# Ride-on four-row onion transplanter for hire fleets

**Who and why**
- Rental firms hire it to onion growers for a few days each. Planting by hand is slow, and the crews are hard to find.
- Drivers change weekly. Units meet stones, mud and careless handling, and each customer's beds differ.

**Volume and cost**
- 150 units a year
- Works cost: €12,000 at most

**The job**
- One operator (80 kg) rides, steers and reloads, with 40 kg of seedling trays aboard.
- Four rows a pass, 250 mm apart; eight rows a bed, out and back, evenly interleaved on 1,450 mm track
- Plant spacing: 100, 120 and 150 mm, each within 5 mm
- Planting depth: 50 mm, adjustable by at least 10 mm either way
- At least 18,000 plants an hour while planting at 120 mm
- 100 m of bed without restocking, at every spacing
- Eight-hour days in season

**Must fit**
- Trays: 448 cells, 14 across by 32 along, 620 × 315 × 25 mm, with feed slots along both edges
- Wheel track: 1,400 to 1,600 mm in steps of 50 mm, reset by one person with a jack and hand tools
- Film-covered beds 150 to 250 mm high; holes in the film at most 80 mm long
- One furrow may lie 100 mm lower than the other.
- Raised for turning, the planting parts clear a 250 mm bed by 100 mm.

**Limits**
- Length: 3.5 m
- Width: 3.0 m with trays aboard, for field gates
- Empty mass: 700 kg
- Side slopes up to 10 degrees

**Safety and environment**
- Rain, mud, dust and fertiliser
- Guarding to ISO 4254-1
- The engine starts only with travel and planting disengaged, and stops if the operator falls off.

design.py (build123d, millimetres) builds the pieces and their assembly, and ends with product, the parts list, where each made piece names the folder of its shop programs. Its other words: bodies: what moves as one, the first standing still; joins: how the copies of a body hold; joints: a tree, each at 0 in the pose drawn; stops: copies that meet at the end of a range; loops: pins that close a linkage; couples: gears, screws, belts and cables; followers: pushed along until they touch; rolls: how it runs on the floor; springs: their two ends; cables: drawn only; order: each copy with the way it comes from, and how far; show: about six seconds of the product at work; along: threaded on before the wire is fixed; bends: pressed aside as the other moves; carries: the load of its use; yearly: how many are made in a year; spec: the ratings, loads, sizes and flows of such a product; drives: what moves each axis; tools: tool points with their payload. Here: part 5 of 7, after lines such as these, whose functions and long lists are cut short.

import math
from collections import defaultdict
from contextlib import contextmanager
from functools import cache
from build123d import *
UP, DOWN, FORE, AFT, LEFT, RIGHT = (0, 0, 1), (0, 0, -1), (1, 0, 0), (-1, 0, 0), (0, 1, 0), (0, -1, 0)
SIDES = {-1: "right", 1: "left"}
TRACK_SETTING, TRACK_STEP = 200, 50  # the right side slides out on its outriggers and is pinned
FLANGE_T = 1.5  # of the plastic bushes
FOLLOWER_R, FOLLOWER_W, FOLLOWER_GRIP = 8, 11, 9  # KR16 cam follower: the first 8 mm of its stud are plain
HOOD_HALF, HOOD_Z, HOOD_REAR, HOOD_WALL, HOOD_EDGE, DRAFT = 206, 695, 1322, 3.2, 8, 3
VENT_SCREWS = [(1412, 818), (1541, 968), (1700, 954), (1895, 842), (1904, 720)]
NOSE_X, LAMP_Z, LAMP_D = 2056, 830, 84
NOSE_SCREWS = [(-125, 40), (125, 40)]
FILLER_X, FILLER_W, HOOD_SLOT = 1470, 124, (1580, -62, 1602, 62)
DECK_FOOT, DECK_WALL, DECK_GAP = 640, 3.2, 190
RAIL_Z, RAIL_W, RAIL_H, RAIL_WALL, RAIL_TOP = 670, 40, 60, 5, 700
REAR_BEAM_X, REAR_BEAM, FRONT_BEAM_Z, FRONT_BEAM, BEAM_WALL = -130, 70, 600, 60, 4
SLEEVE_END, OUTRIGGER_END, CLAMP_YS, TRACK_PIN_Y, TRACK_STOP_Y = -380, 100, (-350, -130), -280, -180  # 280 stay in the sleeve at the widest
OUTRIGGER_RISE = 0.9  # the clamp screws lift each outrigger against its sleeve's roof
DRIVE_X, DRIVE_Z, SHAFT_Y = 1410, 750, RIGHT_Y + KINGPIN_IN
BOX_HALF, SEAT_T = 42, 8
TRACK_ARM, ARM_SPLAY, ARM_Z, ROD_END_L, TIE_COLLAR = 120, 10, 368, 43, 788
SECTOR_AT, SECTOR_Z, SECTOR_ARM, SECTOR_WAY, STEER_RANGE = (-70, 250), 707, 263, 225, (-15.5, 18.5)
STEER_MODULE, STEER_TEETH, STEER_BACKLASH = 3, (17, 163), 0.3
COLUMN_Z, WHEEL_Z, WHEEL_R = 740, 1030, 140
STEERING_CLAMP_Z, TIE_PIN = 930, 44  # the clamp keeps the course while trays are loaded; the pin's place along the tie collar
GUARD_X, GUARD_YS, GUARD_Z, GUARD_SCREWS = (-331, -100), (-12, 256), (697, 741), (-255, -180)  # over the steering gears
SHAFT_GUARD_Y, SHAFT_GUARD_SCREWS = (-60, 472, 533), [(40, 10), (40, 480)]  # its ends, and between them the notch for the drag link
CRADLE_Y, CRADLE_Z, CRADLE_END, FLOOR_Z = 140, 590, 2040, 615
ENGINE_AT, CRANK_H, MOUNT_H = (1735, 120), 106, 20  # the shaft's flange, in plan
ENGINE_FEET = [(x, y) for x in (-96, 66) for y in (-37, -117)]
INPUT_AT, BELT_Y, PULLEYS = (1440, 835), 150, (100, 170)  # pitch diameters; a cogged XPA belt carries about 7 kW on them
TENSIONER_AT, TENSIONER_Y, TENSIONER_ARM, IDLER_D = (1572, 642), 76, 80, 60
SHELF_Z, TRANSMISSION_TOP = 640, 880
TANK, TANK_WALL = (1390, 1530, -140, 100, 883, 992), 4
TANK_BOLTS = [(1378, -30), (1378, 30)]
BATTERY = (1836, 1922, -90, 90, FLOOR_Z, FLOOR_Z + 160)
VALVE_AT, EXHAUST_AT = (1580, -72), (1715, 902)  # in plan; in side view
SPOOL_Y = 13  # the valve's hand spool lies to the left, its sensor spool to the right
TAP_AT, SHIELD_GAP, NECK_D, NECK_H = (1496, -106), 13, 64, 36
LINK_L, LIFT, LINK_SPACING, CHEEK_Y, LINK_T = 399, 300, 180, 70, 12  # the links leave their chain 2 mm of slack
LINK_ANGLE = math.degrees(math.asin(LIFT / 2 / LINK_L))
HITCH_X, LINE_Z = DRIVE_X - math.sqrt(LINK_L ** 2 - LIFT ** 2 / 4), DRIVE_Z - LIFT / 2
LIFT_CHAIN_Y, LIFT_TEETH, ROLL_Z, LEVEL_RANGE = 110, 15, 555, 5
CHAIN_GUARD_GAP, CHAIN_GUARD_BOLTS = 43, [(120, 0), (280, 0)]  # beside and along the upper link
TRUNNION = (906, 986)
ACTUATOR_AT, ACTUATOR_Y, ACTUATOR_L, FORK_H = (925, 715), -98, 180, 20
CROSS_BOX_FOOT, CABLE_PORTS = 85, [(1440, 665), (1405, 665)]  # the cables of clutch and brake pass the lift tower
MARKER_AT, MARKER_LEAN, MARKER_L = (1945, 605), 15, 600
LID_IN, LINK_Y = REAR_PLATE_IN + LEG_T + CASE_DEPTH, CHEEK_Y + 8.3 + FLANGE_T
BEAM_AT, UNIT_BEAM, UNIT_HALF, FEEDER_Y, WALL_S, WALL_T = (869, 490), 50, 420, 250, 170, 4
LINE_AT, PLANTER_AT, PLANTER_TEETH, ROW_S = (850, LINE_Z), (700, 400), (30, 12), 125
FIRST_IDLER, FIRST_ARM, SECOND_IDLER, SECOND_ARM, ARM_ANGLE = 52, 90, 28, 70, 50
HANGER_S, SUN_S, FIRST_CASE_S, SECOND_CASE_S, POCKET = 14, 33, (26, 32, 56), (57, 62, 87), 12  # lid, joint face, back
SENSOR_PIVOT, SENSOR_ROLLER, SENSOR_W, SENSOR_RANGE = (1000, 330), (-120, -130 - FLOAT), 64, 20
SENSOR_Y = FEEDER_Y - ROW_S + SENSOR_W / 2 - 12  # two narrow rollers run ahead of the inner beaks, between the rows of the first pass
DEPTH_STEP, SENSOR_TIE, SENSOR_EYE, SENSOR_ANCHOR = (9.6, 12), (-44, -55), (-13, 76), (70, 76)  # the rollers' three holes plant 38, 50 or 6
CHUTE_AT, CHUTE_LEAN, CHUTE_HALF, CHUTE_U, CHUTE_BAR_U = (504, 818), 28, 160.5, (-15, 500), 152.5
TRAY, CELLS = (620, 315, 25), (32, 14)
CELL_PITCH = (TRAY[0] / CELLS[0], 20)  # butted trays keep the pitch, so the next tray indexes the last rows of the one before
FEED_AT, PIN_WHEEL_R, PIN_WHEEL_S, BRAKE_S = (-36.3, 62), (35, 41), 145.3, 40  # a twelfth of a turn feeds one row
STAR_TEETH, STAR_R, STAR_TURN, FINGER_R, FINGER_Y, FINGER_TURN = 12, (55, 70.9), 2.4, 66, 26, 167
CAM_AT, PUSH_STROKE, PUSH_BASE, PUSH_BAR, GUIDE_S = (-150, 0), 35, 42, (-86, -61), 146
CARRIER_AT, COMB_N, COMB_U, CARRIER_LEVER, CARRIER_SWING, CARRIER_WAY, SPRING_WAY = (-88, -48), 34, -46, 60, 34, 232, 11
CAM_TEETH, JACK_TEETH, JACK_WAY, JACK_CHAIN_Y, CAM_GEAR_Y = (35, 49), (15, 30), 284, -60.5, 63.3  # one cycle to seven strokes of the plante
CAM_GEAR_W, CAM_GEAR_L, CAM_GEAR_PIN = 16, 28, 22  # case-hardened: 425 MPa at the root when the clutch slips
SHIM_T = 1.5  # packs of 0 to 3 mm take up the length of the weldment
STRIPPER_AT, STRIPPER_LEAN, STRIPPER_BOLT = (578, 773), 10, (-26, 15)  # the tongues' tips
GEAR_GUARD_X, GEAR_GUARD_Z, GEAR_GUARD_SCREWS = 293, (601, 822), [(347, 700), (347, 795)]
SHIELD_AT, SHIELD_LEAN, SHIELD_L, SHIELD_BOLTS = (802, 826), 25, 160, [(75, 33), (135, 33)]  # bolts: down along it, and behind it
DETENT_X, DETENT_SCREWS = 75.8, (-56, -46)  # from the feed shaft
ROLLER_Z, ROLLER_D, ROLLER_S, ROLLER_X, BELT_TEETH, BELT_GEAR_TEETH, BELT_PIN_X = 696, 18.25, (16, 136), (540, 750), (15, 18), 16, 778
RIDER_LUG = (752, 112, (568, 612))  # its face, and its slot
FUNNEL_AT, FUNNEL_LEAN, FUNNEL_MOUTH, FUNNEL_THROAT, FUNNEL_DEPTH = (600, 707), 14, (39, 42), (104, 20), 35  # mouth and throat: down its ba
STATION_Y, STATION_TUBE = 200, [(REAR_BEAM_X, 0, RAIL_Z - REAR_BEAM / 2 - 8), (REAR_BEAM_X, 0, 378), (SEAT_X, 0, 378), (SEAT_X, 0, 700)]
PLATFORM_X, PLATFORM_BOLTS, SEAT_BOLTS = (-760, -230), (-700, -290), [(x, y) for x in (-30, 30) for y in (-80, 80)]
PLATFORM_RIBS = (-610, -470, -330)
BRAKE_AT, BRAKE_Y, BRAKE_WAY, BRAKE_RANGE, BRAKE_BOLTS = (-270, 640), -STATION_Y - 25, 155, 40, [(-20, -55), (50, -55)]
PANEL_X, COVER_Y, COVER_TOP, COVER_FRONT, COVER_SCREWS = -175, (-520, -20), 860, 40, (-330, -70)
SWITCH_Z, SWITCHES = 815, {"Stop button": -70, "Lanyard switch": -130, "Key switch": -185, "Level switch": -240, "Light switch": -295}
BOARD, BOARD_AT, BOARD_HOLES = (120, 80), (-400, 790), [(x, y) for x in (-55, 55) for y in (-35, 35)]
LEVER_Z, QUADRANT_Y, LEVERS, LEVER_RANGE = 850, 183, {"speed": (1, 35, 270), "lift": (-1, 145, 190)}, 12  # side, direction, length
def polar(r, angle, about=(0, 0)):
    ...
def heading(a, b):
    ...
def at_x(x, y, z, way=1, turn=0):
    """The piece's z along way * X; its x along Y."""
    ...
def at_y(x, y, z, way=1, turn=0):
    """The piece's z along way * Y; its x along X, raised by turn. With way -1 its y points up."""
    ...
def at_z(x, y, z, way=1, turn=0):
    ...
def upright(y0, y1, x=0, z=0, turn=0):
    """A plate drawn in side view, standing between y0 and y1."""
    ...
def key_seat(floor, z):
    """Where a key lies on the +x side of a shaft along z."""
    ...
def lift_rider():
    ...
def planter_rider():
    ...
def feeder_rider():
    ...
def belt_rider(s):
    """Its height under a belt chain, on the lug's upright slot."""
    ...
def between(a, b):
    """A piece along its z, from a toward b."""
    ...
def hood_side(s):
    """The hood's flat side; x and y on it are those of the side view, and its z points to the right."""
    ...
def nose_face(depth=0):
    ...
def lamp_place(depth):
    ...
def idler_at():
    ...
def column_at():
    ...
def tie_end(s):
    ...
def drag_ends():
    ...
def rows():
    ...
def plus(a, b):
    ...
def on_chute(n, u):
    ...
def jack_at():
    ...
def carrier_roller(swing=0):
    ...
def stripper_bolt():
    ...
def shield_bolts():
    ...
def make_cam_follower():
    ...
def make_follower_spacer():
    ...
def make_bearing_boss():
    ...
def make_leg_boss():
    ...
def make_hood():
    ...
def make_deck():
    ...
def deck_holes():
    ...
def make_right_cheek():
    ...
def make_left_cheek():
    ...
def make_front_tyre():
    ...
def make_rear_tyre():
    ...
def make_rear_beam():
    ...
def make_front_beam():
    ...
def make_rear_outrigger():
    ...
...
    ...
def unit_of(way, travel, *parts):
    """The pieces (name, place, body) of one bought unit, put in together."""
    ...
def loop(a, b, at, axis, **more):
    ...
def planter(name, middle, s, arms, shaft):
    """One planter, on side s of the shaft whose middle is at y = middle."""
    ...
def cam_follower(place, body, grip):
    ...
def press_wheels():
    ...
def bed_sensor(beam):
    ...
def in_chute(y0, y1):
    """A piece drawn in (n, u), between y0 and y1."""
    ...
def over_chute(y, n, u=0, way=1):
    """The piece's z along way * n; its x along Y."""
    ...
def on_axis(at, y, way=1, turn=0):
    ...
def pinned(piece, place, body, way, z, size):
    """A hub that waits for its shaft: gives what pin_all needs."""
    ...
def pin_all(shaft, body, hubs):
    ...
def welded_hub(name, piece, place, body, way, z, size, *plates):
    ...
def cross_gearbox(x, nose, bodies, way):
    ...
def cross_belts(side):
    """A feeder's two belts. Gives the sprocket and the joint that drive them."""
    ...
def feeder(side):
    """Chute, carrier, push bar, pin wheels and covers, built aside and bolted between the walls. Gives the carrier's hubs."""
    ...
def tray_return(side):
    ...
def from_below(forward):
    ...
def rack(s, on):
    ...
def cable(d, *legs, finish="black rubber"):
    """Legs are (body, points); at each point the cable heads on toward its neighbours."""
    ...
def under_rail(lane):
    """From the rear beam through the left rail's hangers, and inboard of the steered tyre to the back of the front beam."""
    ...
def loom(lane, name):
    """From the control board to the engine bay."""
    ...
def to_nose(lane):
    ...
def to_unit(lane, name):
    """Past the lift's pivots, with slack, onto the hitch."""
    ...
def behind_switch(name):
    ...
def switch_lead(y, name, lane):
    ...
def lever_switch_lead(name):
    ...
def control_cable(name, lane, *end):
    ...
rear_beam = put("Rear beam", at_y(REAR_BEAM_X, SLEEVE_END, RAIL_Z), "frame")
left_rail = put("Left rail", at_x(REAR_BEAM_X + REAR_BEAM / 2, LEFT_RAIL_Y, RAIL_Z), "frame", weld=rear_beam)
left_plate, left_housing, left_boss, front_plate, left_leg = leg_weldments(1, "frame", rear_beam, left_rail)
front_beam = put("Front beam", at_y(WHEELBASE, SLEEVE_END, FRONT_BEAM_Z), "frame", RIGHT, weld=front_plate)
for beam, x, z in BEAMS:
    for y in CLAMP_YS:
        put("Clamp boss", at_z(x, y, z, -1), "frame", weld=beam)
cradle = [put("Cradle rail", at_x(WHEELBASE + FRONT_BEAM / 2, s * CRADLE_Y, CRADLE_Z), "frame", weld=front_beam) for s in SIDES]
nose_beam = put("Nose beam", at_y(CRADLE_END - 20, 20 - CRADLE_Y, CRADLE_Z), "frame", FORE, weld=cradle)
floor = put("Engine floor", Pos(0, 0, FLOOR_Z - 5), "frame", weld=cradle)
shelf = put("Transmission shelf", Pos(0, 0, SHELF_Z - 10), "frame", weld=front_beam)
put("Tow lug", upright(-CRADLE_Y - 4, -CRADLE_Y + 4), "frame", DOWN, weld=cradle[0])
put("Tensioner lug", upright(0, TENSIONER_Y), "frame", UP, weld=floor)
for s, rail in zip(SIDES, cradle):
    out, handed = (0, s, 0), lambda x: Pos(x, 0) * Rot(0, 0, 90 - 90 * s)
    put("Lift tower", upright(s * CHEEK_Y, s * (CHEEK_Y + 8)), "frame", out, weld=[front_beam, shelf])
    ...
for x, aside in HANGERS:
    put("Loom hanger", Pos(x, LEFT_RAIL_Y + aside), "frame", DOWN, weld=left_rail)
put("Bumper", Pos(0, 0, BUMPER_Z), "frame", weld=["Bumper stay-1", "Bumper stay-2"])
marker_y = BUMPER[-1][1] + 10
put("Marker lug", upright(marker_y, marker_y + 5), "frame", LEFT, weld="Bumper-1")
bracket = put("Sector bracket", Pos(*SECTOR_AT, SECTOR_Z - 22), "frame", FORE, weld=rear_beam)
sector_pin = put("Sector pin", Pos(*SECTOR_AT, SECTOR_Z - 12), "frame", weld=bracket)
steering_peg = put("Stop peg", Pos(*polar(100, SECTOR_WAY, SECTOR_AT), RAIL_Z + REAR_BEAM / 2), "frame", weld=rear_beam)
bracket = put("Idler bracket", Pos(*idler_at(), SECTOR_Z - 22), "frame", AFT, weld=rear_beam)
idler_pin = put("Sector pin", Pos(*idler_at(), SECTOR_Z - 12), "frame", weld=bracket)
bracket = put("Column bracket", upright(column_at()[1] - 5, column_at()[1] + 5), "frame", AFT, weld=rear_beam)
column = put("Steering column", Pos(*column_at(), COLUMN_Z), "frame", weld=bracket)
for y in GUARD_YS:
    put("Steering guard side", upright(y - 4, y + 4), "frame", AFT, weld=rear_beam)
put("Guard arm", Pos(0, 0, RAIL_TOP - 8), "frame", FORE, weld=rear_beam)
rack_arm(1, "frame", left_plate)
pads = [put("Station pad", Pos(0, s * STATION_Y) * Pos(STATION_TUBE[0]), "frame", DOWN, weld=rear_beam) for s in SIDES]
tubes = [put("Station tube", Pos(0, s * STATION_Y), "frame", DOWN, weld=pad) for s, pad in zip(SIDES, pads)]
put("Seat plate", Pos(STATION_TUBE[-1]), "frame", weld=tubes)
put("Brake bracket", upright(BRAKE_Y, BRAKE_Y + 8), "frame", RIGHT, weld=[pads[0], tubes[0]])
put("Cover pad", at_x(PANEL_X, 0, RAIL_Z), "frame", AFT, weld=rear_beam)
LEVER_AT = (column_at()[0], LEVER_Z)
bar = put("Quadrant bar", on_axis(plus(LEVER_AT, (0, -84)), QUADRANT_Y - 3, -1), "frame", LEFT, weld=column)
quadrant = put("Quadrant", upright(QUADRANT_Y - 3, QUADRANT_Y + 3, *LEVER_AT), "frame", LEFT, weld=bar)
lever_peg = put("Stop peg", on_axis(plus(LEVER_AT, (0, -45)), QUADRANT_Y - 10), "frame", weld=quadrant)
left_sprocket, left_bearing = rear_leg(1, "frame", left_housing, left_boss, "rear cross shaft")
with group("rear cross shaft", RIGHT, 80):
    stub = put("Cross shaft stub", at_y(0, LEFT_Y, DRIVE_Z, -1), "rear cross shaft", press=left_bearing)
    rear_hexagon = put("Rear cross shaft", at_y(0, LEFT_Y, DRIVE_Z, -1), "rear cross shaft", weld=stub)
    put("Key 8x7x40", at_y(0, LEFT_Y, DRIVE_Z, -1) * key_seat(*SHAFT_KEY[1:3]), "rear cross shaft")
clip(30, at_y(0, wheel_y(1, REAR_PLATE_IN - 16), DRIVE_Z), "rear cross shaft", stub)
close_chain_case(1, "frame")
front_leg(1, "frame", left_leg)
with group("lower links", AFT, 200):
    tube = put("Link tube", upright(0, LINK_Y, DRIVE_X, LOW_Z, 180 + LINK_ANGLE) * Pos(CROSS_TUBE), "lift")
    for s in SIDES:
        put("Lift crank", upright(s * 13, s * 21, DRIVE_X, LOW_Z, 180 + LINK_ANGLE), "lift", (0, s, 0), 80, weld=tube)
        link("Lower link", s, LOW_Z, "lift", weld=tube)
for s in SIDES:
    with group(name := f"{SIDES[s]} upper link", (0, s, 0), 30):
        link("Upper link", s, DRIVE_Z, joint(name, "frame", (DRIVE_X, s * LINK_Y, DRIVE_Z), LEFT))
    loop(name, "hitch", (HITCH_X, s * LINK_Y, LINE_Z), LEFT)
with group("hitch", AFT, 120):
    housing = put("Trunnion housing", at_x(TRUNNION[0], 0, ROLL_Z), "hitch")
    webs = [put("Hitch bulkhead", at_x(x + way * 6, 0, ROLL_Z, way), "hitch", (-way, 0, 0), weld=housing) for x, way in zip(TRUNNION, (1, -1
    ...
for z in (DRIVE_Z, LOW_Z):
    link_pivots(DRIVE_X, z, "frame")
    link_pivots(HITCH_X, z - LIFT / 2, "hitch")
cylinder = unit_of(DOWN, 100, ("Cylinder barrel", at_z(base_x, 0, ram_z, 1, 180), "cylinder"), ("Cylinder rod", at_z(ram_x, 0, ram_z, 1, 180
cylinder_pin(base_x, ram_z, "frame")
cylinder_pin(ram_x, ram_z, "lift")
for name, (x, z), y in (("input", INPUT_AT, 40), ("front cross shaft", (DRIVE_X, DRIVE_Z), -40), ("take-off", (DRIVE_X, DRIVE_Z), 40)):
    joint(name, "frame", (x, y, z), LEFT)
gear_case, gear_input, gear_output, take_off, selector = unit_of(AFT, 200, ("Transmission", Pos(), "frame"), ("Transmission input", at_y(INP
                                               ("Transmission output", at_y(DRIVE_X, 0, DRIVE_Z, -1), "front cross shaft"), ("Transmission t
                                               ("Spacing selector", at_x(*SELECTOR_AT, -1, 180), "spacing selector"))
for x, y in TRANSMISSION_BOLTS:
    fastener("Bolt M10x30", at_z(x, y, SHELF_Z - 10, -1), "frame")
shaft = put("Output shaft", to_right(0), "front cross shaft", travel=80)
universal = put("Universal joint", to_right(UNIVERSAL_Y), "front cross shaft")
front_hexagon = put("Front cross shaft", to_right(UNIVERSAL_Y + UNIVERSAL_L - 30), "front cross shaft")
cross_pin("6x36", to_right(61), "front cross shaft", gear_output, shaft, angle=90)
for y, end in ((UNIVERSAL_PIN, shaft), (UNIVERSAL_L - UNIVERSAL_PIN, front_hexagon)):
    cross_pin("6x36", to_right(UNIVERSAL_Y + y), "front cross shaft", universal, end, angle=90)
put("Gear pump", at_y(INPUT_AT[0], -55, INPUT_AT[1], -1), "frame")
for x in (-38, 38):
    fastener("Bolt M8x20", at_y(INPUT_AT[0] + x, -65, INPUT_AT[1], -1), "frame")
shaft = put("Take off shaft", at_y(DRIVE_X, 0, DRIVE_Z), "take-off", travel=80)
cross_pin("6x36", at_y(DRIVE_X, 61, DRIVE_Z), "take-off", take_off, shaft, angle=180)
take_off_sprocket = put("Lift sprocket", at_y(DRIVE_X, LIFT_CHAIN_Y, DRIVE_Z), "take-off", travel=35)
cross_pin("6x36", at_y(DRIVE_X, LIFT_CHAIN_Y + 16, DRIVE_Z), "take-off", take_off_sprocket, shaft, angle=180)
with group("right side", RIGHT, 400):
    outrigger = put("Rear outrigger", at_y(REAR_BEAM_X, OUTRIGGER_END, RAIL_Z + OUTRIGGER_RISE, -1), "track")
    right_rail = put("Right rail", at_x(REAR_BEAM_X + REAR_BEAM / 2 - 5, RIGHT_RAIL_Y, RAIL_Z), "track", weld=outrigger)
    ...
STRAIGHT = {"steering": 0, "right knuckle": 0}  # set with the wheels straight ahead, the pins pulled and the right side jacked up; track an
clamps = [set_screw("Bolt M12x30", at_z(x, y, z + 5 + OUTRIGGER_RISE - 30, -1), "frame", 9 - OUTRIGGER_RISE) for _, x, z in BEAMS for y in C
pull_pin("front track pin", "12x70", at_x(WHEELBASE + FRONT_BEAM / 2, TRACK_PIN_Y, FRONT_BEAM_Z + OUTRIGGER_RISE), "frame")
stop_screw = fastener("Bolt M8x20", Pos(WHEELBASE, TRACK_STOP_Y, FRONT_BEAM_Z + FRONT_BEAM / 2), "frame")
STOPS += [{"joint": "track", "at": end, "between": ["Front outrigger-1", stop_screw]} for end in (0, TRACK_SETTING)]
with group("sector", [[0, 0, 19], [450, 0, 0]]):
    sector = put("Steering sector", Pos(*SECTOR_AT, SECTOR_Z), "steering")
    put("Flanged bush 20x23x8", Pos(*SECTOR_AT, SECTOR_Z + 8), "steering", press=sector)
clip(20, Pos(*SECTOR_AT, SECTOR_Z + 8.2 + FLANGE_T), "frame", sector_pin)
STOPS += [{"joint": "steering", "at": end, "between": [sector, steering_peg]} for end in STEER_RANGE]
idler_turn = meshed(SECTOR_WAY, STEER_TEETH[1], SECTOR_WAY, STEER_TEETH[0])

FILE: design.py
on_column = lambda z, way=1: at_z(*column_at(), z, way, meshed(idler_turn, STEER_TEETH[0], SECTOR_WAY, STEER_TEETH[0]))
for place, way in ((on_column(COLUMN_Z, -1), [[0, 0, -17], [-8.5, 0, 0], [0, 50, 0], [-120, 0, 0]]), (on_column(WHEEL_Z - 47), UP)):
    put("Flanged bush 20x23x15", place, "frame", way, 17, press=column)
pinion = put("Steering pinion", on_column(SECTOR_Z - 4), "steering wheel", [[-8.5, 0, 0], [0, 50, 0], [-120, 0, 0]])
with group(joint("steering idler", "frame", (*idler_at(), SECTOR_Z), UP), [[0, 0, 22], [30, 30, 0], [0, 0, 400]]):
    idler = put("Steering idler", at_z(*idler_at(), SECTOR_Z, 1, idler_turn), "steering idler")
    put("Flanged bush 20x23x8", Pos(*idler_at(), SECTOR_Z + 8), "steering idler", press=idler)
clip(20, Pos(*idler_at(), SECTOR_Z + 8.2 + FLANGE_T), "frame", idler_pin)
shaft = put("Steering shaft", on_column(SECTOR_Z - 4), "steering wheel", travel=290)
cross_pin("6x36", on_column(SECTOR_Z + 22), "steering wheel", pinion, shaft, angle=180)
cross_pin("6x36", on_column(WHEEL_Z - 34), "steering wheel", put("Steering wheel", on_column(WHEEL_Z), "steering wheel"), shaft)
knob = put("Clamp lever", at_y(column_at()[0], column_at()[1] - 10, STEERING_CLAMP_Z, -1, -90), "frame", travel=15)
joint("steering wheel", "frame", (*column_at(), COLUMN_Z), UP, holds_by=[knob, shaft])
couple("steering idler", "steering", [idler, sector], ratio=-STEER_TEETH[1] / STEER_TEETH[0])
couple("steering wheel", "steering idler", [pinion, idler], ratio=-1)
rear_end, front_end = drag_ends()
joint("drag link", "steering", rear_end, UP)
with group("drag link", [[33, -2.5, 0], [0, 0, -3], [7, -0.5, 0], [0, 0, -5], [160, 0, 0], [0, 25, 0], [1600, 0, 0]]):
    tube = put("Drag link", between(rear_end, front_end) * Pos(0, 0, ROD_END_L + 13), "drag link")
    for ends in ((rear_end, front_end), (front_end, rear_end)):
        put("Drag link end", between(*ends) * Pos(0, 0, ROD_END_L - 17), "drag link", axis_of(between(*ends), DOWN), weld=tube)
    rod_end(rear_end, front_end, "drag link", "steering")
    rod_end(front_end, rear_end, "drag link", "left knuckle")
clip(10, Pos(rear_end) * Pos(0, 0, 7.1), "steering", put("Drag link pin", Pos(*rear_end[:2], SECTOR_Z), "steering", DOWN, 120, press=sector))
fastener("Bolt M10x30", Pos(front_end) * at_z(0, 0, -7, -1), "left knuckle")
loop("drag link", "left knuckle", front_end, UP)
put("Steering guard", upright(0, GUARD_YS[1] + 4), "frame", [[0, 170, 0], [-260, 0, 0]])
for x in GUARD_SCREWS:
    for y in GUARD_YS:
        fastener("Button screw M4x10", Pos(x, y, GUARD_Z[1] + 1.5), "frame", way=[[0, 0, 100], [200, 0, 0], [0, 0, 300]])
put("Cross shaft guard", upright(0, SHAFT_GUARD_Y[2]), "frame", UP, 130)
for x, y in SHAFT_GUARD_SCREWS:
    fastener("Button screw M6x10", Pos(x, y, RAIL_TOP + 1.5), "frame")
joint("tie tube", "left knuckle", tie_end(1), UP)
with group("tie rod", FORE, 100):
    along_tube = lambda depth: at_y(tie_end(1)[0], tie_end(1)[1] - ROD_END_L + 17 - depth, tie_end(1)[2], -1)
    tube = put("Tie tube", along_tube(28), "tie tube")
    put("Tie tube end", along_tube(0), "tie tube", LEFT, weld=tube)
    put("Tie collar", along_tube(TIE_COLLAR), "tie tube", weld=tube)
    tie_rod = put("Tie rod", at_y(*tie_end(-1)) * Pos(0, 0, ROD_END_L - 17), "tie rod", RIGHT, 400)
    tie_clamp = set_screw("Bolt M10x30", along_tube(TIE_COLLAR + 22) * at_x(40, 0, 0), "tie tube", 20)
    rod_end(tie_end(1), tie_end(-1), "tie tube", "left knuckle")
    rod_end(tie_end(-1), tie_end(1), "tie rod", "right knuckle")
joint("tie rod", "tie tube", along_tube(TIE_COLLAR).position, RIGHT, "slide", range=[0, TRACK_SETTING], after=STRAIGHT, holds_by=[tie_clamp, tie_rod])
for s in SIDES:
    fastener("Bolt M10x40", Pos(tie_end(s)) * Pos(0, 0, 7), f"{SIDES[s]} knuckle", nut=24)
loop("tie rod", "right knuckle", tie_end(-1), UP)
pull_pin("tie rod pin", "8x40", along_tube(TIE_COLLAR + TIE_PIN) * at_x(20, 0, 0), "tie tube")

# Engine, belt, valve, battery and tank
put("Lift valve", Pos(*VALVE_AT, FLOOR_Z), "frame")
for x, y in floor_threads()[2:]:
    fastener("Bolt M6x55", Pos(x, y, FLOOR_Z + 50), "frame")
on_engine, crank_z = Pos(*ENGINE_AT, FLOOR_Z + MOUNT_H), FLOOR_Z + MOUNT_H + CRANK_H
for x, y in ENGINE_FEET:
    put("Engine mount", on_engine * Pos(x, y, -MOUNT_H), "frame")
    put("Nut M8", on_engine * at_z(x, y, -MOUNT_H - 5, -1), "frame", [[0, 0, -20], [150, 0, 0]])
joint("crankshaft", "frame", (*ENGINE_AT, crank_z), LEFT)
engine, crankshaft, *_ = unit_of(UP, 350, ("Engine", on_engine, "frame"), ("Crankshaft", at_y(ENGINE_AT[0], 0, crank_z), "crankshaft"),
                                 ("Engine cowl", on_engine, "frame"), ("Silencer guard", on_engine, "frame"), ("Fan cover", on_engine * at_y(0, -205, CRANK_H, -1), "frame"))
for x, y in ENGINE_FEET:
    fastener("Bolt M8x25", on_engine * Pos(x, y, 15), "frame", way=[[0, 0, 26], *([[30, 0, 0], [0, 0, 300]] if x > 0 else [[-20, 0, 0], [0, 300, 0]])])
place = on_axis(TENSIONER_AT, TENSIONER_Y, 1, tensioner_turn())
on_arm = place * Pos(TENSIONER_ARM, 0, BELT_Y - TENSIONER_Y)
unit_of([[0, 50, 0], [0, 0, 380]], 0, ("Belt tensioner", place, "frame"), ("Tension roller", on_arm, joint("tension roller", "frame", on_arm.position, LEFT)))
fastener("Bolt M8x20", on_axis(TENSIONER_AT, TENSIONER_Y - 8, -1), "frame", way=[[0, -22, 0], [0, 0, 45], [0, 300, 0]])
pulleys = []
for piece, (x, z), body in (("Engine pulley", (ENGINE_AT[0], crank_z), "crankshaft"), ("Input pulley", INPUT_AT, "input")):
    put("Key 6x6x25", at_y(x, 0, z) * key_seat(6.5, BELT_Y - 22), body, travel=10)
    pulleys.append(put(piece, at_y(x, BELT_Y, z), body, travel=40))
    put("Pulley washer", at_y(x, BELT_Y + 10, z), body, travel=10)
    fastener("Bolt M8x20", at_y(x, BELT_Y + 13, z), body)
chain_drive("Drive belt", at_y(INPUT_AT[0], BELT_Y, INPUT_AT[1], 1, heading(INPUT_AT, (ENGINE_AT[0], crank_z))), "frame", "crankshaft", "input", pulleys, PULLEYS[::-1])
put("Battery", Pos(), "frame", travel=180)
put("Battery strap", at_x(floor_threads()[0][0] - 12.5, 0, 0), "frame", UP, 180)
for x, y in floor_threads()[:2]:
    fastener("Button screw M6x10", Pos(x, y, FLOOR_Z + 2), "frame")
put("Pole clamp", Pos(BATTERY[0] + 15, 65, BATTERY[5]), "frame", clamp="Battery-1")
put("Tank tray", Pos(0, 0, TRANSMISSION_TOP), "frame")
for x, y in TANK_BOLTS:
    fastener("Bolt M8x20", Pos(x, y, TANK[4]), "frame")
with group("tank", UP, 130):
    tank = put("Fuel tank", Pos(), "frame")
    put("Thin nut M10", Pos(*TAP_AT, TANK[4] + TANK_WALL), "frame", [[0, 0, 30], [FILLER_X - TAP_AT[0], -TAP_AT[1], 0], [0, 0, 130]])
    put("Tap seal", Pos(*TAP_AT, TANK[4] - 2), "frame", DOWN)
    put("Fuel tap", Pos(*TAP_AT, TANK[4] - 1.6), "frame", DOWN)  # screwed into the nut until the seal is squeezed by a fifth
put("Tank strap", at_x(strap_bolts()[0][0] - 10, 0, 0), "frame", UP, 120)
for x, y in strap_bolts():
    fastener("Bolt M6x16", Pos(x, y, TANK[4] + 1.5), "frame", nut=4.5)

# Planting unit: built aside, then slid into the hitch's trunnion
joint("level", "hitch", (sum(TRUNNION) / 2, 0, ROLL_Z), FORE, range=[-LEVEL_RANGE, LEVEL_RANGE])
cam_at, carrier_at = on_chute(*CAM_AT), on_chute(*CARRIER_AT)
joint("camshaft", "level", on_axis(cam_at, 0).position, RIGHT)
for name, at in (("jackshaft", jack_at()), ("line shaft", LINE_AT)):
    joint(name, "level", on_axis(at, 0).position, LEFT)
joint("carriers", "level", on_axis(carrier_at, 0).position, LEFT, range=[0, CARRIER_SWING])
joint("roll shaft", "level", (LINE_AT[0], 0, ROLL_Z), FORE)
with group("planting unit", [[-195, 0, 0], [0, -16, 0], [0, 0, 1000]]):
    unit_beam = put("Unit beam", on_axis(BEAM_AT, -UNIT_HALF), "level")
    beam_face = BEAM_AT[0] + UNIT_BEAM / 2
    trunnion = put("Trunnion", at_x(beam_face, 0, ROLL_Z), "level", weld=put("Head plate", at_x(beam_face, 0, ROLL_Z), "level", weld=unit_beam))
    fork_y = ACTUATOR_Y - ACTUATOR_L - FORK_H
    put("Actuator fork", at_z(ACTUATOR_AT[0], fork_y, ACTUATOR_AT[1] - 12), "level", LEFT, weld=put("Level post", Pos(beam_face + 25, fork_y - 15, 470), "level", FORE, weld=unit_beam))
    inner_walls, planter_bosses, line_rings, cam_rings = [], {}, [], []
    for side in SIDES:
        middle, out = side * FEEDER_Y, (0, side, 0)
        inner, outer = [put(piece, upright(middle + s * WALL_S, middle + s * (WALL_S + WALL_T)), "level", AFT, weld=unit_beam) for piece, s in (("Inner wall", -side), ("Outer wall", side))]
        inner_walls.append(inner)
        for s, wall in ((-side, inner), (side, outer)):
            place = at_z(FUNNEL_AT[0], middle + s * (WALL_S - 0.1), FUNNEL_AT[1], 1, -90 * s) * Rot(0, 90 - FUNNEL_LEAN, 0)
            put("Funnel plate", place * Pos(0, 0, FUNNEL_DEPTH), "level", weld=put("Drop funnel", place, "level", (0, -s, 0), weld=wall))
            hanger = put("Planter hanger", upright(middle + s * HANGER_S, middle + s * (HANGER_S + 4)), "level", AFT, weld=unit_beam)
            planter_bosses[side, s] = put("Planter boss", on_axis(PLANTER_AT, middle, s), "level", weld=hanger)
        for place, base, body, rings in ((on_axis(LINE_AT, middle + side * (HANGER_S + 4), side), hanger, "line shaft", line_rings), (on_axis(cam_at, middle - side * WALL_S, side), inner, "camshaft", cam_rings)):
            rings.append(bearing(6004, place, put("Bearing boss", place, "level", weld=base), "level", body))
        boss = put("Jackshaft boss", place := on_axis(jack_at(), middle - side * WALL_S, -side), "level", travel=20, weld=inner)
        put("Flanged bush 20x23x15", place * Pos(0, 0, 15), "level", travel=20, press=boss)
        put("Rider lug", Pos(RIDER_LUG[0] - 2, 0) * Rot(0, 0, 90 - 90 * side) * at_x(-2, 0, 0), "level", out, 20, weld=inner)
        for s, wall in ((-side, inner), (side, outer)):
            put("Flanged bush 15x17x4", on_axis(carrier_at, middle + s * (WALL_S + WALL_T), s), "level", travel=8, press=wall)
    put("Detent bar", at_x(on_chute(*FEED_AT)[0] + DETENT_X + 0.5, 0, on_chute(*FEED_AT)[1]), "level", UP, weld=inner_walls)

    # Line shaft and planters
    line_sleeve, roll_sleeve = cross_gearbox(LINE_AT[0], -1, ("level", "line shaft"), UP)
    for x, y in cross_box_bolts()[:2]:
        fastener("Bolt M8x60", at_z(LINE_AT[0] + x, y, BEAM_AT[1] - UNIT_BEAM / 2, -1), "level")
    line_hubs = [pinned(piece, on_axis(LINE_AT, y, 1, 180), "line shaft", UP, 7.5, "6x32") for piece, y in (("Line sprocket", -FEEDER_Y), ("Line sprocket", FEEDER_Y), ("Feeder sprocket", JACK_CHAIN_Y))]
    pin_all(put("Line shaft", on_axis(LINE_AT, 0), "line shaft", travel=580), "line shaft", line_hubs + [(line_sleeve, on_axis(LINE_AT, BOX_HALF + 6, 1, 180), "6x32")])
    roll_shaft = put("Roll shaft", at_x(0, 0, ROLL_Z), "roll shaft", travel=250)
    double = pinned("Double sprocket", at_x(BELT_PIN_X, 0, ROLL_Z), "roll shaft", AFT, 0, "5x24")
    pin_all(roll_shaft, "roll shaft", [double, (roll_sleeve, at_x(LINE_AT[0] - BOX_HALF - 6, 0, ROLL_Z), "6x32")])
    for side, (driver, *_) in zip(SIDES, line_hubs):
        middle = side * FEEDER_Y
        arms, place = joint(f"{SIDES[side]} first arms", "level", on_axis(PLANTER_AT, middle).position, LEFT), on_axis(PLANTER_AT, middle, 1, ARM_ANGLE)
        small = pinned("Planter sprocket", place, arms, AFT, 7.5, "5x24")
        shaft = put("Planter shaft", place, arms, travel=100)
        pin_all(shaft, arms, [small])
        chain_drive("Planter chain", on_axis(LINE_AT, middle, 1, heading(LINE_AT, PLANTER_AT)), "level", arms, "line shaft", [small[0], driver], PLANTER_TEETH)
        tensioner("Chain rider", on_axis(planter_rider()[0], middle + side * HANGER_S, -side), "level", 4, DOWN)
        for s in SIDES:
            bearing(6002, on_axis(PLANTER_AT, middle + s * (SUN_S - 9), s), planter_bosses[side, s], "level", arms, shaft)
            planter(f"row {rows().index(middle + s * ROW_S) + 1}", middle, s, arms, shaft)

    # Jackshaft, camshaft and carriers
    jack_turn = meshed(180, CAM_TEETH[1], JACK_WAY, CAM_TEETH[0])
    jack_hubs = [pinned("Line sprocket", on_axis(jack_at(), JACK_CHAIN_Y, 1, jack_turn), "jackshaft", AFT, 7.5, "6x32"),
                 pinned("Jack gear", on_axis(jack_at(), CAM_GEAR_Y, -1, jack_turn), "jackshaft", AFT, CAM_GEAR_PIN, "6x36")]
    pin_all(put("Jackshaft", on_axis(jack_at(), 0, 1, jack_turn), "jackshaft", travel=170), "jackshaft", jack_hubs)
    cam = lambda piece, y, turn: (piece, upright(y - 4, y + 4, *cam_at, turn), 1)
    fingers = [("Feed finger", on_axis(cam_at, s * FINGER_Y, s, FINGER_TURN), s) for s in SIDES]
    cam_hubs = [welded_hub("centre cams", "Centre hub", on_axis(cam_at, 0, 1, 180), "camshaft", UP, -14, "6x32", cam("Carrier cam", 0, heading(cam_at, carrier_roller())), *fingers),
                pinned("Cam gear", on_axis(cam_at, CAM_GEAR_Y, -1, 180), "camshaft", axis_of(on_axis(cam_at, 0, 1, JACK_WAY), AFT), CAM_GEAR_PIN, "6x36")]
    camshaft = put("Camshaft", on_axis(cam_at, 0), "camshaft", travel=400)
    for s in SIDES:
        cam_hubs.append(pinned("Camshaft collar", on_axis(cam_at, s * 92.2, s, 180), "camshaft", [[0, s * 200, 0]], 12, "6x32"))
        cam_hubs.append(welded_hub(f"{SIDES[s]} push cam", "Cam hub", on_axis(cam_at, s * FEEDER_Y, 1, 180), "camshaft", (0, s, 0), -14, "6x32", cam("Push cam", s * FEEDER_Y, CHUTE_LEAN - 85)))
    pin_all(camshaft, "camshaft", cam_hubs)
    couple("jackshaft", "camshaft", [jack_hubs[1][0], cam_hubs[1][0]], ratio=CAM_TEETH[1] / CAM_TEETH[0])
    with group("carrier lever", [[20, 0, -30], [0, 0, -100]]):
        carrier_hubs = [pinned("Small hub", on_axis(carrier_at, FOLLOWER_W / 2, 1, -90), "carriers", UP, 13, "5x24")]
        lever = put("Carrier lever", on_axis(carrier_at, FOLLOWER_W / 2, 1, CARRIER_WAY), "carriers", RIGHT, weld=carrier_hubs[0][0])
        put("Spring peg", on_axis(carrier_spring_line()[1], FOLLOWER_W / 2), "carriers", weld=lever)
        FOLLOWERS.append({"joint": "carriers", "between": [cam_follower(on_axis(carrier_roller(), FOLLOWER_W / 2, -1), "carriers", 6), "Carrier cam-1"], "toward": 1})
    for side in SIDES:
        middle = side * FEEDER_Y
        driven, belt = cross_belts(side)
        place = at_x(BELT_PIN_X + 10 * side, 0, ROLL_Z, 1, heading((0, ROLL_Z), (middle + ROLLER_S[0], ROLLER_Z)))
        chain_drive(SIDES[side].capitalize() + " belt chain", place, "level", belt, "roll shaft", [driven, double[0]], BELT_TEETH)
        tensioner("Chain rider" if side < 0 else "Long chain rider", at_x(RIDER_LUG[0], side * RIDER_LUG[1], belt_rider(side)), "level", 4, DOWN)
        carrier_hubs += feeder(side)
        put("Stripper", Pos(STRIPPER_AT[0], middle, STRIPPER_AT[1]) * Rot(0, -STRIPPER_LEAN, 0) * at_x(0, 0, 0), "level", [[0, 0, 22], [240, 0, 0], [0, 0, 200]])
        for s in SIDES:
            fastener("Bolt M6x16", on_axis(stripper_bolt(), middle + s * (WALL_S + WALL_T), s), "level", nut=WALL_T + 2)
    chain_drive("Feeder chain", on_axis(LINE_AT, JACK_CHAIN_Y, 1, heading(LINE_AT, jack_at())), "level", "line shaft", "jackshaft", [line_hubs[2][0], jack_hubs[0][0]], JACK_TEETH[::-1])
    tensioner("Chain rider", on_axis(feeder_rider()[0], WALL_S + WALL_T - FEEDER_Y), "level", WALL_T)
    shaft = put("Carrier shaft", on_axis(carrier_at, 0, 1, -90), "carriers", travel=880)
    pin_all(shaft, "carriers", carrier_hubs)
    for s in SIDES:
        for d, at, y, body, end in ((15, carrier_at, UNIT_HALF + WALL_T + FLANGE_T + 0.1, "carriers", shaft), (20, LINE_AT, FEEDER_Y + HANGER_S + 16, "line shaft", "Line shaft-1")):
            put(f"Shim {d}", on_axis(at, s * y, s), body, travel=10)
            clip(d, on_axis(at, s * (y + SHIM_T), s), body, end)
    press_wheels()
    rod, peg, length = carrier_spring_line()
    spring("Carrier spring", *[(x, FOLLOWER_W / 2 + 15, z) for r in (8, 8 + length) for x, z in [polar(r, heading(rod, peg), rod)]], ("level", "carriers"), [[0, 20, 0], [60, 0, 0], [0, 0, -450]])
    bed_sensor(unit_beam)
    put("Gear guard", at_x(GEAR_GUARD_X, 0, 0), "level", AFT, 130)
    for side in SIDES:
        for at in GEAR_GUARD_SCREWS:
            fastener("Button screw M4x8", on_axis(at, side * (FEEDER_Y - WALL_S + 1.5), side), "level")
        put("Front shield", Pos(SHIELD_AT[0], side * FEEDER_Y, SHIELD_AT[1]) * Rot(0, -SHIELD_LEAN, 0) * at_x(0, 0, 0, -1), "level", [[21, 0, 0], [0, 0, 260]])
        for s in SIDES:
            for at, (v, _) in zip(shield_bolts(), SHIELD_BOLTS):
                fastener("Bolt M6x16", place := on_axis(at, side * FEEDER_Y + s * (WALL_S + WALL_T), s), "level")
                x, z = polar(SHIELD_L + 25 - v, SHIELD_LEAN - 90)
                put("Nut M6", place * at_z(0, 0, -WALL_T - 1.5, -1), "level", [[0, -14 * s, 0], [x, 0, z], [120, 0, 0], [0, 0, 300]])
put("Circlip 50", at_x(TRUNNION[1] + 2, 0, ROLL_Z), "level", travel=120, snap=trunnion)
for side in SIDES:
    tray_return(side)
hitch_sleeve, front_sleeve = cross_gearbox(HITCH_X, 1, ("hitch", joint("hitch shaft", "hitch", (HITCH_X, 0, LINE_Z), LEFT)), FORE)
for x, y in cross_box_bolts():
    fastener("Bolt M8x20", at_z(HITCH_X + x, y, LINE_Z - CROSS_BOX_FOOT - 8, -1), "hitch")
quill_bush = put("Quill bush", place := at_x(HITCH_X + BOX_HALF + 6, 0, ROLL_Z), "roll shaft", travel=20)
cross_pin("6x32", place, "roll shaft", front_sleeve, quill_bush, roll_shaft)
shaft = put("Hitch shaft", at_y(HITCH_X, 0, LINE_Z), "hitch shaft", travel=150)
driven = pinned("Lift sprocket", at_y(HITCH_X, LIFT_CHAIN_Y, LINE_Z), "hitch shaft", LEFT, 16, "6x36")
pin_all(shaft, "hitch shaft", [driven, (hitch_sleeve, at_y(HITCH_X, BOX_HALF + 6, LINE_Z), "6x32")])
chain_drive("Lift chain", at_y(DRIVE_X, LIFT_CHAIN_Y, DRIVE_Z, 1, 180 + LINK_ANGLE), "left upper link", "take-off", "hitch shaft", [take_off_sprocket, driven[0]], (LIFT_TEETH, LIFT_TEETH))
tensioner("Chain rider", upright(0, LINK_Y + LINK_T, DRIVE_X, DRIVE_Z, 180 + LINK_ANGLE) * at_z(*lift_rider()[0], 0, -1), "left upper link", LINK_T)
place = upright(0, LINK_Y + LINK_T + CHAIN_GUARD_GAP + 1.5, DRIVE_X, DRIVE_Z, 180 + LINK_ANGLE)
for at in CHAIN_GUARD_BOLTS:
    put("Guard spacer", place * Pos(*at, 1.5), "left upper link", LEFT)
put("Lift chain guard", place, "left upper link", [[-30, 0, 74], [-80, 0, 20], [0, 0, 250]])
for at in CHAIN_GUARD_BOLTS:
    fastener("Bolt M6x55", place * at_z(*at, 0, -1), "left upper link")
couple("roll shaft", "line shaft", [roll_sleeve, line_sleeve], ratio=-1, unit=True)
couple("hitch shaft", "roll shaft", [hitch_sleeve, front_sleeve], ratio=-1, unit=True)
ends = [(ACTUATOR_AT[0], ACTUATOR_Y - reach, ACTUATOR_AT[1]) for reach in (0, ACTUATOR_L)]
joint("actuator", "hitch", ends[0], FORE)
joint("actuator rod", "actuator", (ACTUATOR_AT[0], ACTUATOR_Y - 110, ACTUATOR_AT[1]), RIGHT, "slide")
actuator = unit_of(UP, 60, ("Level actuator", at_y(*ends[0], -1), "actuator"), ("Level actuator rod", at_y(*ends[1], -1), "actuator rod"))
for at, body in zip(ends, ("hitch", "level")):
    fastener("Bolt M6x35", at_x(*at) * Pos(0, 0, 13.5), body, nut=27)
loop("actuator rod", "level", ends[1], FORE)

# Operator's station
with group("platform", [[0, 0, 30], [0, -450, 0], [-500, 0, 0]]):
    tread = put("Platform", at_z(0, 0, STATION_TUBE[1][2] + 19.5, -1), "frame")
    for x in PLATFORM_RIBS:
        put("Platform rib", at_x(x - 2.5, 0, STATION_TUBE[1][2] + 17), "frame", DOWN, weld=tread)
for x in PLATFORM_BOLTS:
    for s in SIDES:
        fastener("Button screw M6x45", Pos(x, s * STATION_Y, STATION_TUBE[1][2] + 19.5), "frame", nut=36.5)
put("Seat", Pos(STATION_TUBE[-1]) * Pos(0, 0, 8), "frame")
for x, y in SEAT_BOLTS:
    fastener("Bolt M8x20", Pos(STATION_TUBE[-1]) * at_z(x, y, 0, -1), "frame")
hand_brake = unit_of(RIGHT, 60, ("Brake ratchet", on_axis(BRAKE_AT, BRAKE_Y, -1), "frame"), ("Brake lever", on_axis(BRAKE_AT, BRAKE_Y - 9.2, -1, BRAKE_WAY), "hand brake"))
joint("hand brake", "frame", on_axis(BRAKE_AT, BRAKE_Y - 17).position, LEFT, range=[0, BRAKE_RANGE], holds_by=hand_brake)
for at in BRAKE_BOLTS:
    fastener("Bolt M8x25", on_axis(plus(BRAKE_AT, at), BRAKE_Y - 5, -1), "frame", nut=13)
for name, (s, way, length) in LEVERS.items():
    washer = put("Friction washer", on_axis(LEVER_AT, QUADRANT_Y + 3 * s, s), "frame", travel=20)
    lever = put(name.capitalize() + " lever", upright(QUADRANT_Y + 5 * s, QUADRANT_Y + 10 * s, *LEVER_AT), body := name + " lever", [[0, 20 * s, 0], [120 * s, 0, 0]])
    put("Lever knob", on_axis(LEVER_AT, QUADRANT_Y + 7.5 * s, 1, way) * Plane((length, 0, 0), x_dir=UP, z_dir=FORE).location, body, travel=30, press=lever)
    put("Washer M8", on_axis(LEVER_AT, QUADRANT_Y + 10 * s, s), "frame", travel=20)
    put("Lever switch", place := on_axis(polar(60, way, LEVER_AT), QUADRANT_Y + 4 * s, -s), "frame", travel=20)
    put("Thin nut M8", place * Pos(0, 0, 7), "frame", travel=30)
    joint(body, "frame", on_axis(LEVER_AT, QUADRANT_Y + 7.5 * s).position, LEFT, range=[-LEVER_RANGE, LEVER_RANGE], holds_by=[washer, lever])
    STOPS += [{"joint": body, "at": end * LEVER_RANGE, "between": [lever, lever_peg]} for end in SIDES]
fastener("Bolt M8x35", on_axis(LEVER_AT, QUADRANT_Y + 11.6), "frame", nut=23.2)
with group("rear cover", [[0, 0, 130], [110, 0, 0], [0, 0, 300]]):
    cover = put("Rear cover", upright(*COVER_Y), "frame")
    put("Rear cover end", upright(COVER_Y[0] - 1.5, COVER_Y[0]), "frame", weld=cover)
    for piece, y in SWITCHES.items():
        put(piece, at_x(PANEL_X - 1.5, y, SWITCH_Z, -1), "frame", travel=40)
        put("Switch nut", at_x(PANEL_X, y, SWITCH_Z), "frame", from_below(40))
    on_board = at_x(PANEL_X + 12, *BOARD_AT)
    for x, y in BOARD_HOLES:
        put("Board spacer", on_board * Pos(x, y, -12), "frame", from_below(20))
        fastener("Button screw M3x6", on_board * at_z(x, y, -13.5, -1), "frame")
    put("Control board", on_board, "frame", from_below(20))
    for x, y in BOARD_HOLES:
        fastener("Button screw M3x6", on_board * Pos(x, y, 1.6), "frame", way=from_below(20))
for y in COVER_SCREWS:
    fastener("Button screw M6x10", at_x(PANEL_X - 1.5, y, RAIL_Z, -1), "frame")
pull_pin("rear track pin", "12x70", at_x(REAR_BEAM_X - REAR_BEAM / 2, TRACK_PIN_Y, RAIL_Z + OUTRIGGER_RISE, -1), "frame")

# Racks and trays
rack(-1, "track")
rack(1, "frame")
for s in SIDES:
    with group(f"{SIDES[s]} tray", axis_of(in_chute(0, 0), LEFT), 520):
        tray = put("Tray", in_chute(s * FEEDER_Y, s * FEEDER_Y), "level")
        put("Seedlings", over_chute(s * FEEDER_Y, TRAY[2], 14 * CELL_PITCH[0]) * Rot(0, 0, 90), "level", rests=tray)

# Deck, hood and marker
put("Deck", Pos(), "frame", travel=420)
for mouth, *_ in deck_holes():
    fastener("Button screw M6x45", Pos(mouth), "frame", nut=DECK_WALL + 30)
on_hood = lambda s, x, z: hood_side(s) * at_z(x, z, 0, -s)
with group("hood", UP, 360):
    put("Hood", Pos(0, 0, 0.2), "frame")  # it hangs on its stays, just clear of the deck
    for s in SIDES:
        put("Exhaust panel" if s > 0 else "Vent panel", hood_side(s) * Pos(0, 0, s * (HOOD_WALL + 0.58) - 0.5), "frame", (0, -s, 0))
        for k in (0, 2, 3):
            fastener("Button screw M5x12", on_hood(s, *VENT_SCREWS[k]), "frame", nut=HOOD_WALL + 1.08)
    put("Nose panel", nose_face(), "frame")
    for y, z in NOSE_SCREWS:
        fastener("Button screw M5x12", nose_face(-2) * Pos(y, z), "frame", nut=HOOD_WALL + 2)
    unit_of(axis_of(nose_face()), 40, ("Lamp", lamp_place(-2), "frame"), ("Lamp lens", lamp_place(-2), "frame"))
    put("Lamp nut", lamp_place(HOOD_WALL) * Rot(180, 0, 0), "frame", travel=25)
for s in SIDES:
    for k in (1, 4):
        fastener("Button screw M5x12", on_hood(s, *VENT_SCREWS[k]), "frame")
put("Fuel cap", Pos(FILLER_X, 0, TANK[5] + NECK_H), "frame", snap=tank)
put("Tail pipe", on_engine * exhaust_port(14), "frame", travel=90, clamp=engine)
with group("marker", LEFT, 40):
    along_marker = lambda height: Pos(MARKER_AT[0], marker_y + 13, MARKER_AT[1]) * Rot(0, -MARKER_LEAN, 0) * Pos(0, 0, height)
    rod = put("Marker rod", along_marker(13), "frame", weld=put("Marker eye", at_y(MARKER_AT[0], marker_y + 5, MARKER_AT[1]), "frame"))
    put("Marker tip", along_marker(MARKER_L - 110), "frame", travel=100, press=rod)
fastener("Bolt M8x35", at_y(MARKER_AT[0], marker_y + 21, MARKER_AT[1]), "frame", nut=21)

# Supply: one 12 V rail from the 20 Ah battery, which the engine's 10 A coil charges (regulator, charging lead, the pole's fuse). The starter (60 A) has cables of its own.
# The rest passes a 15 A fuse on the battery's pole, the board's 7.5 A fuse, the key switch, the stop button and the operator's lanyard switch; the second contacts of all three, in parallel on the two-core stop lead, earth the ignition and so stop all that the engine drives:
# lamp 0.8 A (J3, light switch, lamp cable), levelling actuator 3 A (J4, reversing switch, actuator cable), starter solenoid 2 A (J5, relay K1 behind the
# neutral and clutch switches on J7 and J8, engine cable), low oil switch (J11) and tray end switches (J9, J10), each on its own lead.
plus_pole, minus_pole = [(BATTERY[0] + 15, y, BATTERY[5] + rise) for y, rise in ((65, 20), (-65, 10))]
above = lambda p, rise=25: (p[0], p[1], p[2] + rise)
tray_ends = {s: [tuple(over_chute(s * FEEDER_Y, n, CHUTE_BAR_U).position) for n in (-60, -30.5)] for s in SIDES}
valve_top = lambda x, y: (VALVE_AT[0] + x, VALVE_AT[1] + y, FLOOR_Z + 50)
brake_end = lambda z: (BRAKE_AT[0] + 65, BRAKE_Y - 4, BRAKE_AT[1] + z)
through_port = lambda k: [(CABLE_PORTS[k][0], y, CABLE_PORTS[k][1]) for y in (115, 90, 55)]
sensor_end = lambda at: (SENSOR_PIVOT[0] + at[0], -SENSOR_Y - 23, SENSOR_PIVOT[1] + at[1])
CABLES = [
    cable(8, ("frame", [plus_pole, above(plus_pole), (1825, 65, 840), (1806, 65, 840)]), finish="red rubber"),  # starter
    cable(8, ("frame", [minus_pole, above(minus_pole), (1838, -10, 812), (1826, 12, 796), (1810, 15, 795)])),  # earth
    cable(4, ("frame", [*loom(0, "battery"), *to_nose(0), (1845, 130, 770), above(plus_pole), plus_pole]), finish="red rubber"),  # supply
    cable(4, ("frame", [*[above(p, -4.5) for p in loom(0, "battery") + to_nose(0)], (1855, 130, 770), (1872, 80, 815), (1868, -40, 820), minus_pole])),  # return
    cable(3, ("frame", [*[above(p, -4.5) for p in loom(1, "low oil") + to_nose(1)], (1805, 140, 670), (1770, 113, 670)])),  # low oil switch
    cable(7, ("frame", [*loom(1, "starter solenoid"), *to_nose(1), (1815, 175, 810), (1780, 140, 840), (1775, 105, 840)])),  # engine: starter solenoid
    cable(4, ("frame", [(1810, 25, 765), (1823, 27, 780), (1827, 45, 812), above(plus_pole), plus_pole]), finish="red rubber"),  # charging lead, from the regulator
    cable(5, ("frame", [*behind_switch("Key switch"), (-84, -170, 790), (-78, -150, 700), (-78, -70, 627), (-78, 300, 627), (-78, 420, 610), *under_rail(10), *to_nose(3),
                        (1828, 125, 690), (1826, 92, 728), (1810, 80, 740)])),  # stop lead, to the ignition's stop terminal and the crankcase; it doesn't pass the board
    *[cable(5, ("frame", [*behind_switch(a), *behind_switch(b)[::-1]])) for a, b in (("Stop button", "Lanyard switch"), ("Lanyard switch", "Key switch"))],  # stop lead, from switch to switch
    cable(5, ("frame", [*loom(2, "lamp"), *to_nose(2), (1930, 120, 800), (1985, 0, LAMP_Z - 3), tuple(lamp_place(20).position)])),  # lamp
    cable(6, *to_unit(4, "levelling"), ("hitch", [(945, 120, 720), (930, 40, 765), (925, -80, 756), (925, -111, 753)])),  # levelling actuator
    *[cable(3.5, *to_unit(6 + s, f"{SIDES[s]} tray end"), ("level", [(915, 110 + 3 * s, 650), (860, 20 + 3 * s, 700), (560, 3 * s, 860), (440, 3 * s, 945), (340, 8 * s, 945), (315, s * 70, 935), (330, s * 215, 915), *tray_ends[s]])) for s in SIDES],
    *[switch_lead(SWITCHES[switch], name, lane) for lane, (switch, name) in enumerate((("Light switch", "lamp"), ("Level switch", "levelling"), ("Key switch", "key start"), ("Key switch", "key and stop"), ("Lanyard switch", "key and stop"), ("Stop button", "key and stop")))],
    *[lever_switch_lead(name) for name in LEVERS],
    control_cable("speed", 3, (1455, 200, 650), (1462, 110, 690), (1480, 85, 730), (1480, 55, 735)),  # to the hydrostat's swash plate
    control_cable("lift", 6, (1455, 215, 645), (1520, 130, 650), (1530, -35, 645), (VALVE_AT[0] - 15, VALVE_AT[1] + SPOOL_Y, 640)),  # to the hand spool
    control_cable("lift", 8, (1440, 190, 645), *through_port(0)),  # to the take-off's clutch
    cable(6, ("frame", [brake_end(-35), (-150, -235, 595), (-60, -190, 590), (-45, 0, 605), (-45, 400, 610), *under_rail(9), (1405, 190, 630), *through_port(1)])),  # to the wet brake and bypass
    cable(6, ("frame", [brake_end(-60), (-150, -245, 560), (-110, -300, 430), (-90, -400, 385)]), ("track", [(-85, -500, 440), (-85, -560, 600), (-88, -585, 700), (-84, -585, 738), (-66, -585, 750)])),  # to the differential's lock, with a loop for the widest track
    cable(5, ("bed sensor", [sensor_end(SENSOR_EYE)]), ("level", [sensor_end(SENSOR_ANCHOR), sensor_end(plus(SENSOR_ANCHOR, (40, 0)))]), ("lift", [(1225, -150, 450)]),
          ("frame", [(1400, -150, 580), (1470, -140, 645), (1535, -95, 652), (VALVE_AT[0] - 15, VALVE_AT[1] - SPOOL_Y, 640)])),  # to the sensor spool, which holds the unit with the rollers at mid travel
    cable(12, ("frame", [(INPUT_AT[0] + 27, -115, INPUT_AT[1]), (1505, -115, 825), (1560, -112, 735), above(valve_top(16, -14), 30), valve_top(16, -14)])),  # pressure hose
    cable(12, ("frame", [(1478, -55, 778), (1478, -135, 778), (1462, -172, 803), (INPUT_AT[0] + 2, -165, 832), (INPUT_AT[0], -140, INPUT_AT[1])])),  # suction hose, from the transmission's sump
    cable(12, ("frame", [valve_top(16, 12), above(valve_top(16, 12)), (1560, -35, 722), (1492, -25, 722)])),  # return hose
    cable(12, ("frame", [(VALVE_AT[0] + 35, VALVE_AT[1] - 25, 645), (1615, -150, 645), (1630, -185, 590), (1665, -110, 515), (1683, -50, 490), (1683, -10.5, 490)])),  # cylinder hose
    cable(7, ("frame", [(TAP_AT[0] + 8, TAP_AT[1], 867), (1522, -103, 862), (1537, -84, 855), (1550, -75, 852)])),  # fuel line, falling from the tap to the carburettor
]

if __name__ == "__main__":
    assembly = Compound(children=[
        *[place * make_cam_follower() for place in PLACES["Cam follower"]],  # Cam follower
        *[place * make_follower_spacer() for place in PLACES["Follower spacer"]],  # Follower spacer
        *[place * make_bearing_boss() for place in PLACES["Bearing boss"]],  # Bearing boss
        *[place * make_leg_boss() for place in PLACES["Leg boss"]],  # Leg boss
        *[place * make_hood() for place in PLACES["Hood"]],  # Hood
        *[place * make_deck() for place in PLACES["Deck"]],  # Deck
        *[place * make_right_cheek() for place in PLACES["Right cheek"]],  # Right cheek
        *[place * make_left_cheek() for place in PLACES["Left cheek"]],  # Left cheek
        *[place * make_front_tyre() for place in PLACES["Front tyre"]],  # Front tyre
        *[place * make_rear_tyre() for place in PLACES["Rear tyre"]],  # Rear tyre
        *[place * make_rear_beam() for place in PLACES["Rear beam"]],  # Rear beam
        *[place * make_front_beam() for place in PLACES["Front beam"]],  # Front beam
        *[place * make_rear_outrigger() for place in PLACES["Rear outrigger"]],  # Rear outrigger
        *[place * make_front_outrigger() for place in PLACES["Front outrigger"]],  # Front outrigger
        *[place * make_clamp_boss() for place in PLACES["Clamp boss"]],  # Clamp boss
        *[place * make_left_rail() for place in PLACES["Left rail"]],  # Left rail
        *[place * make_right_rail() for place in PLACES["Right rail"]],  # Right rail
        *[place * make_side_shaft_cover() for place in PLACES["Side shaft cover"]],  # Side shaft cover
        *[place * make_front_leg_plate() for place in PLACES["Front leg plate"]],  # Front leg plate
        *[place * make_front_leg() for place in PLACES["Front leg"]],  # Front leg
        *[place * make_guard_hanger() for place in PLACES["Guard hanger"]],  # Guard hanger
        *[place * make_guard_plate() for place in PLACES["Guard plate"]],  # Guard plate
        *[place * make_guard_bar() for place in PLACES["Guard bar"]],  # Guard bar
        *[place * make_guard_plug() for place in PLACES["Guard plug"]],  # Guard plug
        *[place * make_gearbox_seat() for place in PLACES["Gearbox seat"]],  # Gearbox seat
        *[place * make_rear_leg_plate() for place in PLACES["Rear leg plate"]],  # Rear leg plate
        *[place * make_chain_case_wall() for place in PLACES["Chain case wall"]],  # Chain case wall
        *[place * make_chain_case_lid() for place in PLACES["Chain case lid"]],  # Chain case lid
        *[place * make_lid_spacer() for place in PLACES["Lid spacer"]],  # Lid spacer
        *[place * make_hub_housing() for place in PLACES["Hub housing"]],  # Hub housing
        *[place * make_axle_housing() for place in PLACES["Axle housing"]],  # Axle housing
        *[place * make_rear_axle() for place in PLACES["Rear axle"]],  # Rear axle
        *[place * make_rear_hub() for place in PLACES["Rear hub"]],  # Rear hub
        *[place * make_rear_rim() for place in PLACES["Rear rim"]],  # Rear rim
        *[place * make_front_rim() for place in PLACES["Front rim"]],  # Front rim
        *[place * make_rear_spoke() for place in PLACES["Rear spoke"]],  # Rear spoke
        *[place * make_front_spoke() for place in PLACES["Front spoke"]],  # Front spoke
        *[place * make_rear_gusset() for place in PLACES["Rear gusset"]],  # Rear gusset
        *[place * make_front_gusset() for place in PLACES["Front gusset"]],  # Front gusset
        *[place * make_axle_sprocket() for place in PLACES["Axle sprocket"]],  # Axle sprocket
        *[place * make_leg_sprocket() for place in PLACES["Leg sprocket"]],  # Leg sprocket
        *[place * make_leg_chain() for place in PLACES["Leg chain"]],  # Leg chain
        *[place * make_chain_rider() for place in PLACES["Chain rider"]],  # Chain rider
        *[place * make_long_chain_rider() for place in PLACES["Long chain rider"]],  # Long chain rider
        *[place * make_axle_gearbox() for place in PLACES["Axle gearbox"]],  # Axle gearbox
        *[place * make_axle_gearbox_input() for place in PLACES["Axle gearbox input"]],  # Axle gearbox input
        *[place * make_axle_gearbox_stub() for place in PLACES["Axle gearbox stub"]],  # Axle gearbox stub
        *[place * make_axle_gearbox_sleeve() for place in PLACES["Axle gearbox sleeve"]],  # Axle gearbox sleeve
        *[place * make_rear_cross_shaft() for place in PLACES["Rear cross shaft"]],  # Rear cross shaft
        *[place * make_cross_shaft_stub() for place in PLACES["Cross shaft stub"]],  # Cross shaft stub
        *[place * make_corner_gearbox() for place in PLACES["Corner gearbox"]],  # Corner gearbox
        *[place * make_corner_gearbox_sleeve() for place in PLACES["Corner gearbox sleeve"]],  # Corner gearbox sleeve
        *[place * make_corner_gearbox_output() for place in PLACES["Corner gearbox output"]],  # Corner gearbox output
        *[place * make_front_cross_shaft() for place in PLACES["Front cross shaft"]],  # Front cross shaft
        *[place * make_output_shaft() for place in PLACES["Output shaft"]],  # Output shaft
        *[place * make_universal_joint() for place in PLACES["Universal joint"]],  # Universal joint
        *[place * make_side_shaft() for place in PLACES["Side shaft"]],  # Side shaft
        *[place * make_kingpin() for place in PLACES["Kingpin"]],  # Kingpin
        *[place * make_stub_axle() for place in PLACES["Stub axle"]],  # Stub axle
        *[place * make_dust_cap() for place in PLACES["Dust cap"]],  # Dust cap
        *[place * make_kingpin_cap() for place in PLACES["Kingpin cap"]],  # Kingpin cap
        *[place * make_track_arm() for place in PLACES["Track arm"]],  # Track arm
        *[place * make_steering_arm() for place in PLACES["Steering arm"]],  # Steering arm
        *[place * make_steering_post() for place in PLACES["Steering post"]],  # Steering post
        *[place * make_rod_end() for place in PLACES["Rod end"]],  # Rod end
        *[place * make_rod_end_ball() for place in PLACES["Rod end ball"]],  # Rod end ball
        *[place * make_drag_link() for place in PLACES["Drag link"]],  # Drag link
        *[place * make_drag_link_end() for place in PLACES["Drag link end"]],  # Drag link end
        *[place * make_tie_rod() for place in PLACES["Tie rod"]],  # Tie rod
        *[place * make_tie_tube_end() for place in PLACES["Tie tube end"]],  # Tie tube end
        *[place * make_tie_tube() for place in PLACES["Tie tube"]],  # Tie tube
        *[place * make_tie_collar() for place in PLACES["Tie collar"]],  # Tie collar
        *[place * make_tie_rod_guard() for place in PLACES["Tie rod guard"]],  # Tie rod guard
        *[place * make_steering_sector() for place in PLACES["Steering sector"]],  # Steering sector
        *[place * make_drag_link_pin() for place in PLACES["Drag link pin"]],  # Drag link pin
        *[place * make_steering_idler() for place in PLACES["Steering idler"]],  # Steering idler
        *[place * make_idler_bracket() for place in PLACES["Idler bracket"]],  # Idler bracket
        *[place * make_sector_bracket() for place in PLACES["Sector bracket"]],  # Sector bracket
        *[place * make_sector_pin() for place in PLACES["Sector pin"]],  # Sector pin
        *[place * make_stop_peg() for place in PLACES["Stop peg"]],  # Stop peg
        *[place * make_steering_pinion() for place in PLACES["Steering pinion"]],  # Steering pinion
        *[place * make_steering_shaft() for place in PLACES["Steering shaft"]],  # Steering shaft
        *[place * make_steering_column() for place in PLACES["Steering column"]],  # Steering column
        *[place * make_column_bracket() for place in PLACES["Column bracket"]],  # Column bracket
        *[place * make_steering_guard_side() for place in PLACES["Steering guard side"]],  # Steering guard side
        *[place * make_steering_guard() for place in PLACES["Steering guard"]],  # Steering guard
